**Kick-off: multilayer cell culture flask**

Laboratories that grow surface-attached cells fill incubators with ordinary 175 cm² flasks and handle each one separately. We want a single-use, multilayer cell culture flask that does the work of ten and takes the space of one.

- **Growth area:** that of ten 175 cm² flasks, within 5%, so existing recipes carry over.
- **Space:** robot jaws grip the sides at 120 to 121 mm. The rack bay is 230 mm long and 62 mm high, closure included.
- **Medium:** at least 0.25 ml over each cm², its depth even within a quarter on a shelf 1° out of level. No more than 650 ml in all.
- **Oxygen:** 0.02 µmol per hour for each cm² of cells, from still incubator air.
- **Filling:** by pouring, or by pipette with a tip up to 12 mm across. Medium must cover all the cells.
- **Closure:** opened and shut by a gloved hand with less than 1.5 N m. The user must feel that it is shut. No leak at 2 kPa in any position.
- **Viewing:** the lowest cells within 5 mm of a microscope stage.
- **Handling:** 50 N from a thumb (10 mm patch) on either large face, and 50 N sideways on the neck when shaken to harvest.
- **Environment:** 4 to 40 °C, outside wiped with 70% ethanol, gamma sterilised to ISO 11137. No adhesive may touch the medium.
- **Empty mass:** 450 g at most, since all of it is thrown away.
- **Volume and cost:** 300,000 a year, at a factory cost below €12 before bagging and irradiation.

The maker is a clean-room plastics moulder and assembler. It doesn't extrude plastics, its cutting dies take only soft or tough sheet, and its presses take no more than four parts of the flask's outline at a shot.

**Design reasoning**

**Ten floors in the room of one**

The jaws fix the width, so I take 120.5 mm. The first question is where the oxygen comes from.

The usual answer is air above the medium in every layer. Used to the limit of the bay, with about 52 mm for neck and cap, the body is 178 mm long and a layer gives about 200 cm². Nine layers are needed, at 6.9 mm each. With 3 mm of medium and a 1.2 mm floor, that leaves 2.7 mm of air. But 1° over 175 mm is a 3 mm difference in level, so the depth would run from 1.5 to 4.5 mm. The brief allows a quarter either way. Head space loses.

So I fill every chamber completely and bring the oxygen through its floor. A moulded floor won't do. Polystyrene passes about 2.5 barrer of oxygen. At 1.2 mm thick and 15 cmHg of oxygen that is 0.005 µmol/(cm² h), a quarter of the need. A 0.076 mm film passes 0.08, four times the need. Silicone membrane would pass far more, but it costs more and doesn't weld to polystyrene. I choose polystyrene film, treated for cell attachment and bought die-cut, since the maker can't cut it.

Nine layers with the same area would need a body about 168 mm long. The bay has height to spare, so I take ten in a body 152 mm long. Each chamber is 118.1 by 146.8 mm inside, less corners, notches and posts: 171 cm², close to one ordinary flask.

The chamber is 2.95 mm high. Ten hold 505 ml, and manifold and neck bring the fill to about 560 ml. At 4 mm the chambers alone would take 685 ml.

**Keeping air under a film**

Each tray is a roof with walls, open toward the film welded under it. Its outer face carries the next film on small domes, 0.85 mm high, over an air gap. Stand-offs at corners and notches leave 107 mm open on each long side and 72 mm at the far end. With 60 mm to the middle, oxygen diffusing through the gap loses under 0.1% of its concentration. The height therefore serves to keep sag and warp from closing the gap.

The domes stand in two square grids of 6.35 mm, one in the other's gaps, so neighbours are 4.5 mm apart. At 2 kPa the film sags 0.0058·p·a⁴/D = 0.04 mm between them. Twice the spacing would give sixteen times that in plain bending, most of the gap. The tips are about 1 mm across at R20, so that the film doesn't lie on points.

Roofs and walls are 1.2 mm. Nine roofs at 2 mm would add about 130 g and break the mass limit. The two outer plates do need 2 mm: with the posts ignored, a 50 N thumb in the middle bends a 2 mm plate to about 26 MPa, or 32 MPa at the 0.2 mm deep round mark there, and a 1.2 mm one to at least 72 MPa, beyond polystyrene's strength of some 40 MPa.

Two posts on the centre line carry 4.9 mm spigots that enter 5 mm sockets in the tray below, and lips in six edge notches lap it too. UV adhesive goes only there, outside the film's seal. Unbroken laser welds join the film to the rim and round both posts.

**Twenty doors and one neck**

Every chamber has two ports, 16 by 1.7 mm, level with its roof, one near each corner of the neck end. With the flask tilted and one side held lower, medium enters through the lower column while air leaves by the other.

Welding the neck piece straight to the stack would let medium reach the joints between trays. A flow grid goes between: a 1.2 mm plate with twenty slots and a weld rib round each. The slots are 0.3 mm larger all round than the ports' throats, for stacking error. The ribs are moulded 0.6 mm high and melt to 0.3 mm, which takes up steps between tray ends. Two pegs enter the fifth layer tray, one way round only. A bowed divider on the grid keeps the incoming stream to one side. It stops 1 mm short of the roof's slopes, so both sides still drain.

The shoulder is a low hipped roof that leads air up to the neck. A 35° ramp toward the label face carries the poured stream. Filled to the lowest thread, the neck holds 531 mm² × 11 mm = 5.8 ml of air. When the flask is laid label down, that air would run back into the chambers. A dam across the rear of the bore keeps it: the space above the dam's edge is 208 mm² × 33 mm, nearly 7 ml. The opening beside the dam is 14.7 mm, enough for the pipette tip.

**A cap that says it is shut**

The neck has two turns of a 31.8 mm bottle thread at 4.23 mm pitch. The cap presses a 2 mm foam liner onto the rim and squeezes it by 0.7 mm, or 35%. Foam alone gives no clear end, so two nibs in the skirt click over two lugs on the neck, just before shut, with 0.3 mm of bite. The skirt must spring, and the bead that holds the liner must strip off the mould's core: 0.6 on 28.8 mm is 2%, too near polystyrene's breaking strain. Polypropylene suffers under gamma. HDPE stands both.

**Making it**

All trays, grid and shoulder are medical polystyrene, clear and weldable to the film. The cost aim decides that nine trays are one part: 2.7 million a year. Four cavities make that 675,000 shots, about 4,700 hours at 25 s, so one press does it; a single cavity would need more hours than a year has. One slide forms the flat end face and the ports, which leaves the film's rim unbroken. Walls have 1° of draft and the header is cored. The top tray has its own mould for its thicker roof, and the bottom tray needs no slide. Split slides form the shoulder's thread and ramp. The cap's thread comes off an unscrewing core. Liner and label are cut on steel-rule dies.

Assembly runs in this order:

1. Weld each film to its tray.
2. Stack the ten layers on the bottom tray with adhesive, press the neck ends onto one flat plate, and cure.
3. Peg and weld the grid, then weld the shoulder to it.
4. Test by air decay.
5. Snap the liner into the cap and screw it on.
6. Apply the label, bag and irradiate.

**Against the brief**

- **Growth area:** met, 1,713 cm², 2% under ten flasks.
- **Space:** met, 203.9 mm long and 55.3 mm high. The sides are 120.3 to 120.5 mm apart.
- **Medium:** met, 0.29 ml/cm² and about 560 ml. Depth doesn't depend on the shelf's level.
- **Oxygen:** to be tested; worked at four times the need.
- **Filling:** pipette met, 14.7 mm. Clearing all air is to be tested. The user must tap out bubbles and top up, and the trap has only about 1 ml to spare, or 2 mm of level. If users can't keep to that, the dam must reach 1 mm further in, leaving 13.7 mm.
- **Closure:** to be tested. I estimate 1.2 N m to shut and 0.9 N m to open. The liner is both seal and stop, so the hand sets the final squeeze, and the foam relaxes with time. The sealing pressure left after storage must be measured; if it's too little, the liner needs a foam that relaxes less.
- **Leaks:** to be tested at 2 kPa. The slot ribs lie only 0.15 mm inside the lower edge of each tray end, so a badly stacked layer lets a rib overhang the joint slightly. The error summed from the pegged fifth tray outward, over up to five layers, is still to be worked out, and the slots' lower edges raised if it exceeds 0.15 mm.
- **Viewing:** met, the cells are 3.6 mm above the stage. Domes interrupt the picture.
- **Handling:** to be tested. The outer plates work at about 32 MPa, before counting the sharp corners of mark and domes, which a thumb stretches on the bottom plate. Ethanol can craze polystyrene at less, so the plates must be thickened, unless a sum with the posts clears them. Above the ramp's opening, with the load at the lowest thread, the neck tube sees 50 N × 11 mm / 1,090 mm³ = 0.5 MPa; the ramp and the thin roof below are the doubt, and need their own sum before release.
- **Environment:** no adhesive is wetted: met. Sterility, temperature and wiping are to be tested.
- **Empty mass:** met, 380 g.
- **Volume:** shown for the layer trays only; the stations for 3 million film welds a year have yet to be planned.
- **Cost:** not costed; it must be priced against the €12 before moulds are ordered. The shared tray, thin roofs and bought film serve it.

design.py (build123d, millimetres) builds the pieces and their assembly, and ends with product, the parts list, where each made piece names the folder of its shop programs. Its other words: bodies: what moves as one, the first standing still; joins: how the copies of a body hold; joints: a tree, each at 0 in the pose drawn; holds_by: the pair that keeps a setting, or hand, or load; stops: copies that meet at the end of a range; order: each copy with the way it comes from, and how far; show: about six seconds of the product at work; set: formed after fitting; comes_out: pulls right out; yearly: how many are made in a year; spec: the ratings, loads, sizes and flows of such a product.

FILE: design.py
"""Ten-layer cell culture flask, standing upright with its underside (the label face) toward -y."""
from math import dist, radians, tan

from build123d import *
from build123d.topology import SkipClean


# Layers. They are built lying down: x across, y from the far end to the neck end, z through the stack.
layers = 10
width, length, corner_r = 120.5, 152, 10
wall, draft, root_r = 1.2, 1, 0.4
cover_t = 2  # the two outer plates bear the grip of a hand
film_t = 0.076  # passes oxygen and carbon dioxide
chamber_h, air_gap = 2.95, 0.85  # ten chambers and the manifold hold 560 ml
tray_h, top_h = chamber_h + wall + air_gap, chamber_h + cover_t + air_gap
layer_pitch = film_t + tray_h
post_ys = (49, 104)  # posts and side notches
post_d, post_rib_span = 8, 12
play, floor_play = 0.3, 0.2  # beside and under what locates one piece on another
fit, lead_in = 0.05, 0.4  # round a peg, and at its tip
socket_d, lap = 5, 1.6  # spigots and notch lips reach this far down past the film
socket_h, spigot_d, spigot_bore = lap + floor_play, socket_d - 2 * fit, 3
end_notch_x, notch_r, notch_depth, notch_blend = 27.5, 4.5, 1.8, 2
notch_lip_t, notch_lip_arc, notch_lip_gap = 0.8, 70, 0.1  # a lip lines each notch, and laps the tray below
notch_land, corner_land, header_land = 12, 12, 9  # lengths of the stand-offs; air enters between them
header_w, pocket_pitch, pockets = 4, 20, 4
header_y = length - header_w
port_x, port_w, port_h = 49, 16, 1.7  # one port for liquid and one for air in each header
port_z, port_l = chamber_h - port_h / 2, 4.5
pilot_xs, pilot_d, pilot_h = (-30, 10), 2, 1.8  # the grid's pegs enter the middle header, one way round only
dome_d, dome_pitch, dome_columns, dome_rows, field_y = 2, 6.35, 18, 23, 76
tip_r, tip_arc = 20, 1.5  # a nearly flat tip spreads the film's load; the flanks are straight
well_d, well_h = 2.4, 0.2  # a round mark in the middle of each tray
gate_d = 1.2  # on a socket's floor, under the film's hole and the next spigot's bore

# Bottom tray and label
foot_h = 0.7
bottom_h = foot_h + cover_t + air_gap
mark_x, mark_span_x, mark_span_y, mark_l, mark_w, mark_h = 20.5, 32, 74, 13, 0.8, 0.3
tab_l, tab_w, tab_y = 16, 1.2, 149.5
label_l, label_w, label_t, label_r, label_x, label_z = 75, 10.5, 0.05, 1.5, -20, 143
film_ys = [bottom_h + k * layer_pitch for k in range(layers)]

# Manifold: grid and shoulder, each built about the middle of its underside
manifold_d, manifold_r, shell = 53.5, 1, 1.5
manifold_y = (film_ys[0] + film_ys[-1]) / 2 + film_t + port_z
grid_t = 1.2
slot_w, slot_h = port_w + 2 * play, port_h + 2 * play
weld_w, weld_h, weld_r = 0.8, 0.3, 0.9  # the grid's melt ribs as welded
collapse, melt_root = 0.3, 0.6  # as moulded they are so much higher, and so wide
lip_w, lip_h, key_w = 0.8, 1.2, 4  # locates the shoulder from the dry side, one way round only
divider_x, divider_l, divider_bow, divider_gap = 5, 45, 3, 1  # parts the ramp's stream from the air's way out
grid_z = length + weld_h
shoulder_z = grid_z + grid_t + weld_h
step_h = lip_h + floor_play - weld_h
rim_t, rim_h, ledge, roof_h = 2, 4.2, 3.5, 9
ridge_angle = 4  # the side facets fall away from a ridge in line with the neck
crown_half, crown_front, crown_back = 9, -2, 13.5
neck_y, neck_d, neck_h, bore_d, bore_draft = 5.5, 29.5, 46.4, 26, 0.5
ramp_d, ramp_angle, ramp_z, ramp_blend, ramp_foot_r = 26, 35, 22.9, 3, 0.6
dam_z, dam_offset = rim_h + roof_h - shell, 2  # keeps the last air in the neck when the flask lies flat
guide_t, guide_l = 1, 6

# Closure
thread_d, thread_pitch, turns, thread_start = 31.8, 4.23, 2, 2.5  # 33 mm bottle thread, 6 to the inch
thread_l = turns * thread_pitch
thread_depth = (thread_d - neck_d) / 2
liner_d, liner_t, squeeze = 29.4, 2, 0.7  # its seat is narrower than the crests of the cap's thread
bead_d, bead_h, mouth_d = 28.8, 0.6, 28.4  # the bead keeps the liner in its seat, and the neck's mouth passes through it
skirt_bore, recess_d, recess_h = 32.1, 33.4, 2.4
detent_angle, detent_bite, nib_w, nib_flank = 15, 0.3, 0.6, 40  # two nibs in the skirt's recess click over two lugs on the neck
lug_h, lug_peak, lug_rise, lug_drop = 1.6, 0.6, 2, 1  # a nib climbs the long side on closing, and drops down the short one
cap_d, cap_h, cap_top, cap_taper, cap_edge = 35.3, 23.2, 2, 1.5, 0.8
band_d, band_h, plateau_d, plateau_h = 36, 1, 27, 0.4
ribs, rib_r, rib_h = 96, 0.55, 0.2
rim_in_cap = cap_h - cap_top - liner_t + squeeze
cap_thread_z = rim_in_cap - thread_start - thread_l
cap_thread_top = cap_h - cap_top - liner_t - 2 * bead_h
cap_z = shoulder_z + neck_h - rim_in_cap
axis_y = manifold_y + neck_y

UP = (Align.CENTER, Align.CENTER, Align.MIN)
DOWN = (Align.CENTER, Align.CENTER, Align.MAX)
posts = [(0, y) for y in post_ys]
notch_out = notch_r - notch_depth
notches = [(s * (width / 2 + notch_out), y) for s in (-1, 1) for y in post_ys] + [(s * end_notch_x, -notch_out) for s in (-1, 1)]
notch_ways = (0, 0, 180, 180, 90, 90)


def plan(inset, end):
    """A layer's outline, set in by inset, from the far end to y = end."""
    with BuildSketch() as outline:
        with Locations((0, inset)):
            Rectangle(width - 2 * inset, end - inset, align=(Align.CENTER, Align.MIN))
        fillet(outline.vertices().group_by(Axis.Y)[0], corner_r - inset)
        with Locations(notches):
            Circle(notch_r + inset, mode=Mode.SUBTRACT)
        mouths = [v for v in outline.vertices() if any((Vector(v) - Vector(n)).length < notch_r + inset + 0.1 for n in notches)]
        fillet(mouths, notch_blend - inset)
        fillet(outline.vertices().group_by(Axis.Y)[-1], manifold_r)
    return outline.sketch


def notch_arcs(thickness):
    """A round-ended strip in each notch, from the face of its lip inward."""
    radius = notch_r - notch_lip_gap - notch_lip_t + thickness / 2
    with BuildSketch() as strips:
        for centre, way in zip(notches, notch_ways):
            with BuildLine(mode=Mode.PRIVATE):
                arc = CenterArc(centre, radius, way - notch_lip_arc / 2, notch_lip_arc)
            SlotArc(arc, thickness)
    return strips.sketch


def peg(d, h):
    """A drafted peg with a lead-in, hanging from z = 0."""
    with BuildPart() as pin:
        with BuildSketch():
            Circle(d / 2)
        extrude(amount=-h, taper=draft)
        chamfer(pin.edges().sort_by(Axis.Z)[0], lead_in)
    return pin.part


def deck(height, seat_h=socket_h, end_draft=0):
    """A drafted slab with lips in its notches, its top sunk by the air gap between stand-offs, header and post rings.

    The sockets' floors and the lips' ends lie seat_h below the top.
    """
    with BuildPart() as slab:
        extrude(plan(0, length + header_w), height, taper=draft)
        split(bisect_by=Plane.XZ.offset(-length).rotated((end_draft, 0, 0)))  # end face, welded to the grid
        with BuildSketch(Plane.XY.offset(height - air_gap)):
            add(plan(wall, header_y))
            half = notch_land / 2
            for a, b in ((corner_land, post_ys[0] - half), (post_ys[0] + half, post_ys[1] - half), (post_ys[1] + half, length - header_land)):
                with Locations((0, (a + b) / 2)):
                    Rectangle(width + 2, b - a)
            a, b = end_notch_x + half, width / 2 - corner_land
            Rectangle(2 * end_notch_x - notch_land, 4 * wall)
            with GridLocations(a + b, 0, 2, 1):
                Rectangle(b - a, 4 * wall)
            with Locations(posts):
                Circle(post_d / 2, mode=Mode.SUBTRACT)
                Rectangle(post_rib_span, wall, mode=Mode.SUBTRACT)
                Rectangle(wall, post_rib_span, mode=Mode.SUBTRACT)
        extrude(amount=air_gap, mode=Mode.SUBTRACT)
        extrude(notch_arcs(2 * (notch_lip_t + notch_lip_gap)), height - seat_h, taper=draft)
        with BuildSketch(Plane.XY.offset(height)), Locations(posts):
            Circle(socket_d / 2)
        extrude(amount=-seat_h, taper=draft, mode=Mode.SUBTRACT)
        with BuildSketch(Plane.XY.offset(height - air_gap)), Locations((0, field_y)):
            Circle(well_d / 2)
        extrude(amount=-well_h, taper=draft, mode=Mode.SUBTRACT)
    return slab.part


def with_domes(tray, height):
    """Adds the film supports, level with the stand-offs: two square grids, one in the other's gaps."""
    with BuildPart() as dome:
        with BuildSketch(Plane.XZ):
            with BuildLine():
                tip = CenterArc((0, air_gap - tip_r), tip_r, 90, -tip_arc)
                flank = Bezier(tip @ 1, (dome_d / 2, 0))
                Polyline(flank @ 1, (0, 0), tip @ 0)
            make_face()
        revolve(axis=Axis.Z)
    middle = Pos(0, field_y, height - air_gap)
    field = [middle * p for k in (0, 1) for p in GridLocations(dome_pitch, dome_pitch, dome_columns - k, dome_rows - k).local_locations]
    clear = [p for p in field if all(dist(tuple(p.position)[:2], post) > (post_rib_span + dome_d) / 2 for post in posts)]
    lane = Box(dome_pitch, dome_rows * dome_pitch, well_h, align=DOWN, mode=Mode.PRIVATE)
    lanes = [middle * Pos(s * (k + 0.25) * dome_pitch, 0) * lane for s in (-1, 1) for k in range(1, dome_columns // 2)]
    with SkipClean():  # the flush lanes keep the roof in narrow faces, each with few domes
        return tray + (lanes + [p * dome.part for p in clear])


def ports():
    """The two ways through a header: level with the chamber's roof, and widening toward the grid."""
    with BuildPart() as ways:
        with BuildSketch(Plane.XZ.offset(port_l - length)):
            with Locations((0, port_z)), GridLocations(2 * port_x, 0, 2, 1):
                Rectangle(port_w, port_h)
        extrude(amount=-port_l, taper=-draft)
    return ways.part


def pilot_holes():
    """For the grid's pegs: through a header's outer wall into its dry pockets."""
    with BuildPart() as holes:
        with BuildSketch(Plane.XZ.offset(-length)), Locations([(x, port_z) for x in pilot_xs]):
            Circle(pilot_d / 2 + fit)
        extrude(amount=wall + floor_play, taper=draft)
    return holes.part


def chamber_tray(height, seat_h=socket_h):
    """The roof and walls of one chamber, open toward its film."""
    with BuildPart() as tray:
        add(deck(height, seat_h))
        with BuildPart(mode=Mode.SUBTRACT) as chamber:
            extrude(plan(wall, header_y), chamber_h, taper=draft)
            fillet(chamber.edges().group_by(Axis.Z)[-1], root_r)
        extrude(notch_arcs(notch_lip_t), -lap, taper=draft)
        with Locations(posts):
            Cone(post_d / 2, post_d / 2 + chamber_h * tan(radians(draft)), chamber_h, align=UP)
            add(peg(spigot_d, lap))
        with BuildSketch(Plane.XY.offset(-lap)), Locations(posts):
            Circle(spigot_bore / 2)
        extrude(amount=lap + height - seat_h - wall, taper=draft, mode=Mode.SUBTRACT)
        with BuildSketch():  # pockets core the header from below
            with Locations((0, header_y + header_w / 2)), GridLocations(pocket_pitch, 0, pockets, 1):
                Rectangle(pocket_pitch - wall, header_w - 2 * wall)
        extrude(amount=height - wall, taper=draft, mode=Mode.SUBTRACT)
        add(ports(), mode=Mode.SUBTRACT)
    return tray.part


def make_layer_tray():
    with BuildPart() as tray:
        add(chamber_tray(tray_h))
        add(pilot_holes(), mode=Mode.SUBTRACT)
    return with_domes(tray.part, tray_h)


def make_top_tray():
    """The tenth tray, whose thicker roof is the top plate. Its sockets are shallow, so that it wipes clean."""
    return with_domes(chamber_tray(top_h, air_gap), top_h)


def make_film():
    """Piloted by its tray's two spigots and six notch lips."""
    with BuildPart() as film:
        with BuildSketch():
            add(plan(0, length - play))
            with Locations(posts):
                Circle(socket_d / 2, mode=Mode.SUBTRACT)
        extrude(amount=film_t)
    return film.part


def make_bottom_tray():
    with BuildPart() as tray:
        add(deck(bottom_h, end_draft=draft / 2))
        extrude(plan(wall, length - wall), foot_h, taper=draft, mode=Mode.SUBTRACT)  # leaves the standing rim
        with BuildSketch(Plane.XY.offset(foot_h)):  # raised marks that frame the user's label
            for s in (-1, 1):
                y = post_ys[1] + s * mark_span_y / 2
                with Locations((-mark_x - (mark_l - mark_w) / 2, y)):
                    Rectangle(mark_l, mark_w)
                with Locations((-mark_x, y - s * (mark_l - mark_w) / 2)):
                    Rectangle(mark_w, mark_l)
            with Locations((-mark_x - mark_span_x, post_ys[1])):
                Rectangle(mark_w, mark_l)
            with Locations((0, tab_y)):
                Rectangle(tab_l, tab_w)
        extrude(amount=-mark_h)
    return with_domes(tray.part, bottom_h)


def make_label():
    with BuildPart() as label:
        with BuildSketch():
            RectangleRounded(label_l, label_w, label_r)
        extrude(amount=label_t)
    return label.part


def weld_loop(span_x, span_y, w):
    """A closed band, w wide, about a rounded rectangle."""
    with BuildSketch() as band:
        RectangleRounded(span_x + w, span_y + w, weld_r + w / 2)
        RectangleRounded(span_x - w, span_y - w, weld_r - w / 2, mode=Mode.SUBTRACT)
    return band.sketch


def make_flow_grid(melt_w=weld_w, melt_h=weld_h, melt_taper=0):
    """As welded; its mould forms the melt ribs higher and narrower."""
    slots = GridLocations(2 * port_x, layer_pitch, 2, layers).local_locations
    with BuildPart() as grid:
        with BuildSketch():
            RectangleRounded(width, manifold_d, manifold_r)
        extrude(amount=grid_t + lip_h, taper=draft)
        with BuildSketch(Plane.XY.offset(grid_t + lip_h)):  # leaves the lip, with a gap for the shoulder's key
            RectangleRounded(width - 2 * lip_w, manifold_d - 2 * lip_w, root_r)
            with Locations((0, -manifold_d / 2)):
                Rectangle(key_w + 2 * play, 2 * rim_t)
        extrude(amount=-lip_h, taper=draft, mode=Mode.SUBTRACT)
        with BuildSketch(), Locations(slots):
            RectangleRounded(slot_w, slot_h, weld_r - weld_w / 2)
        extrude(amount=grid_t, taper=-draft, mode=Mode.SUBTRACT)
        with BuildSketch():  # melt ribs toward the headers: round the edge, and round each slot
            add(weld_loop(width - 2 * weld_w, manifold_d - 2 * weld_w, melt_w))
            with Locations(slots):
                add(weld_loop(slot_w + weld_w, slot_h + weld_w, melt_w))
        extrude(amount=-melt_h, taper=melt_taper)
        with BuildSketch(Plane.XY.offset(grid_t)):  # melt rib toward the shoulder, flush with its wetted wall
            add(weld_loop(width - 2 * rim_t + weld_w, manifold_d - 2 * rim_t + weld_w, melt_w))
        extrude(amount=melt_h, taper=melt_taper)
        with Locations([(-x, -layer_pitch / 2) for x in pilot_xs]):
            add(peg(pilot_d, pilot_h))
        with BuildPart():  # the divider follows the shoulder's roof
            with BuildSketch(Plane.XY.offset(grid_t)):
                with BuildLine():
                    bow = SagittaArc((divider_x, divider_l / 2), (divider_x, -divider_l / 2), divider_bow)
                SlotArc(bow, wall)
            extrude(amount=dam_z + weld_h - 2 * divider_gap, taper=draft)
            add(Pos(0, 0, grid_t + weld_h - divider_gap) * hood(shell, rim_t), mode=Mode.INTERSECT)
    return grid.part


def roof_plan(half, front, back):
    """A level section of the roof, widest on the ridge."""
    a, b = (half - abs(y - neck_y) * tan(radians(ridge_angle)) for y in (front, back))
    return Polygon((a, front), (half, neck_y), (b, back), (-b, back), (-half, neck_y), (-a, front), align=None)


def hood(inset=0, rim_inset=0):
    """Rim, hipped roof and ramp: the shoulder's outside, or, set in by its walls, the room in it."""
    with BuildPart() as body:
        with BuildSketch():
            RectangleRounded(width - 2 * rim_inset, manifold_d - 2 * rim_inset, manifold_r - inset / 3)
        extrude(amount=rim_h - inset, taper=draft)
        with BuildSketch(Plane.XY.offset(rim_h - inset)):
            roof_plan(width / 2 - ledge, ledge - manifold_d / 2, manifold_d / 2 - ledge - inset / 2)
        with BuildSketch(Plane.XY.offset(rim_h + roof_h - inset)):
            roof_plan(crown_half, crown_front, crown_back - inset / 2)
        loft(ruled=True)
        with BuildPart(mode=Mode.PRIVATE) as ramp:
            with BuildSketch(Location((0, neck_y, ramp_z), (-ramp_angle, 0, 0))):
                SlotCenterPoint((0, ramp_d / 2), (0, 0), ramp_d - 2 * inset)
            extrude(amount=-neck_h)
            split(bisect_by=Plane.XY.offset(rim_h - inset))
            split(bisect_by=Plane.XZ.offset(-neck_y))
        add(ramp.part)
    return body.part


def bore():
    """The neck's bore, less the air dam that shuts the rear of its lower end."""
    depth = neck_h - dam_z
    with BuildPart() as room:
        with Locations((0, neck_y, dam_z)):
            Cone(bore_d / 2 - depth * tan(radians(bore_draft)), bore_d / 2, depth, align=UP)
        with Locations((0, neck_y + dam_offset + bore_d / 2, dam_z)):
            Box(bore_d, bore_d, shell, align=UP, mode=Mode.SUBTRACT)
    return room.part


def manifold_room():
    """The room under the dam, less the liquid guide at the ramp's foot."""
    with BuildPart() as room:
        add(hood(shell, rim_t))
        with Locations((0, neck_y)):
            Cone(neck_d / 2 - shell, neck_d / 2 - shell - 2 * dam_z * tan(radians(draft)), dam_z, align=UP)
        with BuildSketch(Plane.XY.offset(step_h)):
            with Locations((0, shell - manifold_d / 2)):
                Rectangle(guide_t, 2 * guide_l)
        extrude(amount=roof_h, taper=-draft, mode=Mode.SUBTRACT)
    return room.part


def make_shoulder():
    thread_top = neck_h - thread_start
    with BuildPart() as shoulder:
        add(hood())
        split(bisect_by=Plane.XY.offset(step_h))
        with BuildSketch(Plane.XY.offset(step_h)):  # the foot stands inside the grid's lip, its key in the gap
            RectangleRounded(width - 2 * (lip_w + floor_play), manifold_d - 2 * (lip_w + floor_play), manifold_r)
            with Locations((0, (rim_t - manifold_d) / 2 + fit)):
                Rectangle(key_w, rim_t)
        extrude(amount=-step_h, taper=draft)
        with BuildSketch(Plane.XZ.offset(-neck_y)):
            Polygon((0, rim_h), (neck_d / 2, rim_h), (neck_d / 2, thread_top - thread_l - thread_depth), (thread_d / 2, thread_top - thread_l), (thread_d / 2, thread_top),
                    (mouth_d / 2, thread_top + play), (mouth_d / 2, neck_h), (0, neck_h), align=None)
        revolve(axis=Axis((0, neck_y, 0), (0, 0, 1)))
        fillet(shoulder.edges().filter_by(GeomType.BSPLINE).sort_by(Axis.Z)[-1], ramp_blend)
        curves = shoulder.edges().filter_by(GeomType.LINE, reverse=True).filter_by_position(Axis.Z, rim_h - shell, rim_h + roof_h)
        fillet([e for e in curves if abs(e.center().X) < ramp_d / 2 and e.center().Y < -neck_y], ramp_foot_r)
        with BuildSketch(Plane.XY.offset(neck_h - rim_in_cap + detent_angle / 360 * thread_pitch)):  # detent lugs, under the cap's skirt
            with Locations((0, neck_y)), PolarLocations(skirt_bore / 2 + detent_bite, 2, 90):
                Polygon((0, 0), (-lug_peak, lug_rise), (-lug_peak - shell, lug_rise), (-lug_peak - shell, -lug_drop), (-lug_peak, -lug_drop), align=None)
        extrude(amount=lug_h)
        add(manifold_room(), mode=Mode.SUBTRACT)
        add(bore(), mode=Mode.SUBTRACT)
    return shoulder.part


def make_cap():
    ceiling = cap_h - cap_top
    bead_z = ceiling - liner_t
    top_r = cap_d / 2 - (cap_h - band_h) * tan(radians(cap_taper))
    with BuildPart() as cap:
        with BuildSketch(Plane.XZ) as section:
            Polygon((skirt_bore / 2, 0), (band_d / 2, 0), (band_d / 2, band_h), (cap_d / 2, band_h), (top_r, cap_h), (plateau_d / 2 + plateau_h, cap_h),
                    (plateau_d / 2, cap_h + plateau_h), (0, cap_h + plateau_h), (0, ceiling), (liner_d / 2, ceiling), (liner_d / 2, bead_z),
                    (bead_d / 2, bead_z - bead_h / 2), (bead_d / 2, bead_z - bead_h), (liner_d / 2, cap_thread_top), (thread_d / 2, cap_thread_top),
                    (thread_d / 2, cap_thread_z), (skirt_bore / 2, recess_h), align=None)
            fillet(section.vertices().sort_by_distance((top_r, cap_h, 0))[0], cap_edge)
        revolve(axis=Axis.Z)
        with PolarLocations(cap_d / 2 + rib_h - rib_r, ribs), Locations(Location((0, 0, band_h / 2), (0, -cap_taper, 0))):
            Cylinder(rib_r, cap_h - band_h / 2 - cap_edge, align=UP)
        with BuildSketch():  # the recess leaves two nibs, flush with the bore, that are past the lugs when the cap is shut
            Circle(recess_d / 2)
            with PolarLocations(skirt_bore / 2, 2, 90 - detent_angle):
                Polygon(*[(x, s * (nib_w / 2 + x / tan(radians(nib_flank)))) for x, s in ((-fit, -1), (1, -1), (1, 1), (-fit, 1))], align=None, mode=Mode.SUBTRACT)
        extrude(amount=recess_h, taper=draft, mode=Mode.SUBTRACT)
    return cap.part


def make_liner():
    with BuildPart() as liner:
        Cylinder(liner_d / 2, liner_t, align=UP)
    return liner.part


def upright(y, x=0, z=0):
    """Stands a flat piece on its far end, its underside at y."""
    return Plane((x, y, z), x_dir=(-1, 0, 0), z_dir=(0, 1, 0)).location


if __name__ == "__main__":
    tray, film = make_layer_tray(), make_film()
    assembly = Compound(children=[
        upright(0) * make_bottom_tray(),  # Bottom tray-1
        *[upright(y) * film for y in film_ys],  # Film
        *[upright(y + film_t) * tray for y in film_ys[:-1]],  # Layer tray
        upright(film_ys[-1] + film_t) * make_top_tray(),  # Top tray-1
        Location((0, manifold_y, grid_z)) * make_flow_grid(),  # Flow grid-1
        Location((0, manifold_y, shoulder_z)) * make_shoulder(),  # Shoulder-1
        Location((0, axis_y, cap_z)) * make_cap(),  # Cap-1
        Location((0, axis_y, shoulder_z + neck_h - squeeze)) * make_liner(),  # Liner-1
        upright(foot_h - label_t, label_x, label_z) * make_label(),  # Label-1
    ])

each = range(1, layers + 1)
trays = ["Bottom tray-1", *[f"Layer tray-{k}" for k in each[:-1]], "Top tray-1"]
thread = {"d": thread_d, "pitch": thread_pitch, "depth": thread_depth}  # a shallow round bottle thread, no ISO one; drawn plain
open_angle, touch_angle = 360 * turns, round(360 * squeeze / thread_pitch)
empty_n, full_n = 3.7, 9.2  # its weight, empty and with 560 ml
cap_act = {"joint": "cap", "grip": "Cap-1", "at": [cap_d / 2, axis_y, cap_z + cap_h / 2], "hold": "Layer tray-5",
           "by": [["Liner-1", "Shoulder-1"], ["Cap-1", "Shoulder-1"]], "source": "worked"}
hand_act = {"mate": "bench", "grip": "Bottom tray-1", "at": [port_x, foot_h, field_y], "source": "worked"}

product = {
    "name": "Ten-layer cell culture flask, 1720 cm2",
    "yearly": 300000,
    "pieces": {
        "Bottom tray": {"folder": "bottom_tray", "material": "PS medical", "finish": "clear"},
        "Film": {"bought": "gas-permeable polystyrene membrane 0.076, treated for cells, die-cut", "material": "PS medical", "finish": "clear", "grams": 1.5},
        "Layer tray": {"folder": "layer_tray", "material": "PS medical", "finish": "clear"},
        "Top tray": {"folder": "top_tray", "material": "PS medical", "finish": "clear"},
        "Flow grid": {"folder": "flow_grid", "material": "PS medical", "finish": "clear", "set": True},  # its ribs melt down in the welds
        "Shoulder": {"folder": "shoulder", "material": "PS medical", "finish": "clear",
                     "threads": [{"male": True, **thread, "from": [0, neck_y, neck_h - thread_start], "to": [0, neck_y, neck_h - thread_start - thread_l]}]},
        "Cap": {"folder": "cap", "material": "HDPE", "finish": "#f85a1e plastic",
                "threads": [{"male": False, **thread, "from": [0, 0, cap_thread_z], "to": [0, 0, cap_thread_z + thread_l]}]},  # its full turns; it runs out at cap_thread_top
        "Liner": {"folder": "liner", "material": "foam", "finish": "white plastic"},  # closed-cell polyethylene between smooth solid skins
        "Label": {"folder": "label", "material": "PET", "finish": "clear"},
    },
    "bodies": {"flask": ["Bottom tray-1"], "cap": ["Cap-1", "Liner-1"]},
    "joins": [  # welds: 940 nm laser through the clear piece, onto a colourless absorber printed on the land
        *[[f"Film-{k}", trays[k], "weld"] for k in each],  # unbroken, on the rim and round both posts, before stacking
        # UV-cured, at spigots and notch lips, outside the film's seal and dry; cured with the headers pressed on one flat plate
        *[[trays[k], trays[k - 1], "glue"] for k in each],
        *[["Flow grid-1", name, "weld"] for name in trays],  # round the edge and round each port
        ["Shoulder-1", "Flow grid-1", "weld"],
        ["Liner-1", "Cap-1", "snap"],  # behind the bead
        ["Label-1", "Bottom tray-1", "glue"],  # the label's own adhesive
    ],
    "joints": [{"name": "cap", "type": "screw", "on": "flask", "moves": "cap", "at": [0, axis_y, cap_z], "axis": [0, 0, 1], "pitch": thread_pitch,
                "range": [0, open_angle], "comes_out": True, "holds_by": ["Cap-1", "Shoulder-1"]}],  # thread friction and the detent hold it; the soft skirt springs out over the lugs, but is drawn rigid
    "stops": [{"joint": "cap", "at": 0, "between": ["Liner-1", "Shoulder-1"]}],  # a soft stop: the hand's torque sets the squeeze
    "order": [
        {"put": ["Bottom tray-1"]},
        *[step for k in each for step in (
            {"group": f"layer {k}", "steps": [{"put": [trays[k]]}, {"put": [f"Film-{k}"], "from": [0, -1, 0], "travel": 10}]},
            {"put": [f"@layer {k}"], "from": [0, 1, 0], "travel": 20})],
        {"put": ["Flow grid-1"], "from": [0, 0, 1], "travel": 20},
        {"put": ["Shoulder-1"], "from": [0, 0, 1], "travel": 20},
        {"group": "closure", "steps": [{"put": ["Cap-1"]}, {"put": ["Liner-1"], "from": [0, 0, -1], "travel": 30}]},
        {"put": ["@closure"], "from": [0, 0, 1], "travel": 30},  # screwed on over the last two turns
        {"put": ["Label-1"], "from": [0, -1, 0], "travel": 10},
    ],
    "show": [{"move": {"cap": open_angle}, "seconds": 3}, {"move": {"cap": 0}, "seconds": 3}],
    "spec": {
        "size": [width, 55.3, 203.9], "grams": 380, "bar": 0.02, "range_c": [4, 40], "meets": ["water", "ethanol"],
        "mates": [],  # the 33 mm neck comes with its own cap, and mates with no standard ware
        "wetted": [*trays[1:], *[f"Film-{k}" for k in each], "Flow grid-1", "Shoulder-1", "Liner-1"],
        "loads": [{"in": "Shoulder-1", "bar": 0.02}, {"joint": "cap", "newton_metres": 2},
                  {"on": "Top tray-1", "newtons": 50, "way": [0, -1, 0], "at": [width / 4, film_ys[-1] + film_t + top_h, field_y]},  # a thumb
                  {"on": "Shoulder-1", "newtons": 50, "way": [0, -1, 0], "at": [0, axis_y + thread_d / 2, cap_z + cap_thread_z]}],  # shaken by the neck
        "flows": [{"of": "water", "bar": 0.02, "in": [0, axis_y - bore_d / 4, cap_z], "out": [port_x, y + film_t + port_z, header_y - port_w], "bore": 1.5}
                  for y in (film_ys[0], film_ys[-1])],  # the lowest and highest of ten like chambers
        "acts": [
            {"act": "screw cap open", **cap_act, "from": 0, "to": open_angle,
             "curve": [[0, 720], [detent_angle - 3, 580], [detent_angle - 1, 880], [detent_angle, 630], [detent_angle + 2, 520], [touch_angle, 20], [open_angle, 20]]},
            {"act": "lift", **hand_act, "by": ["weight"], "curve": [[0, 0], [1, empty_n], [100, empty_n]]},
            {"act": "tilt and pour in", **hand_act, "by": ["weight", "medium running in"], "curve": [[0, 1], [30, 2], [60, 3]], "source": "guessed"},
            {"act": "tap out bubbles", **hand_act, "by": ["weight", "500 ml of medium"], "curve": [[0, 0], [1, 8.6], [20, 8.6]]},
            {"act": "screw cap close", **cap_act, "from": open_angle, "to": 0,
             "curve": [[open_angle, 20], [touch_angle, 20], [detent_angle + 5, 810], [detent_angle + 1, 1090], [detent_angle - 1, 1010], [detent_angle - 1.5, 860], [0, 1200]]},
            {"act": "carry full and lay flat", **hand_act, "by": ["weight", "560 ml of medium"], "curve": [[0, 0], [1, full_n], [100, full_n]]},
            {"act": "pour out, rolling it over", **hand_act, "by": ["weight", "medium running out"], "curve": [[0, full_n], [90, 5], [180, empty_n]], "source": "guessed"},
            {"act": "shake to harvest", **hand_act, "by": ["weight", "inertia, with 100 ml in it"], "curve": [[0, 5], [250, 0], [500, 20]], "source": "guessed"},
        ],
    },
}
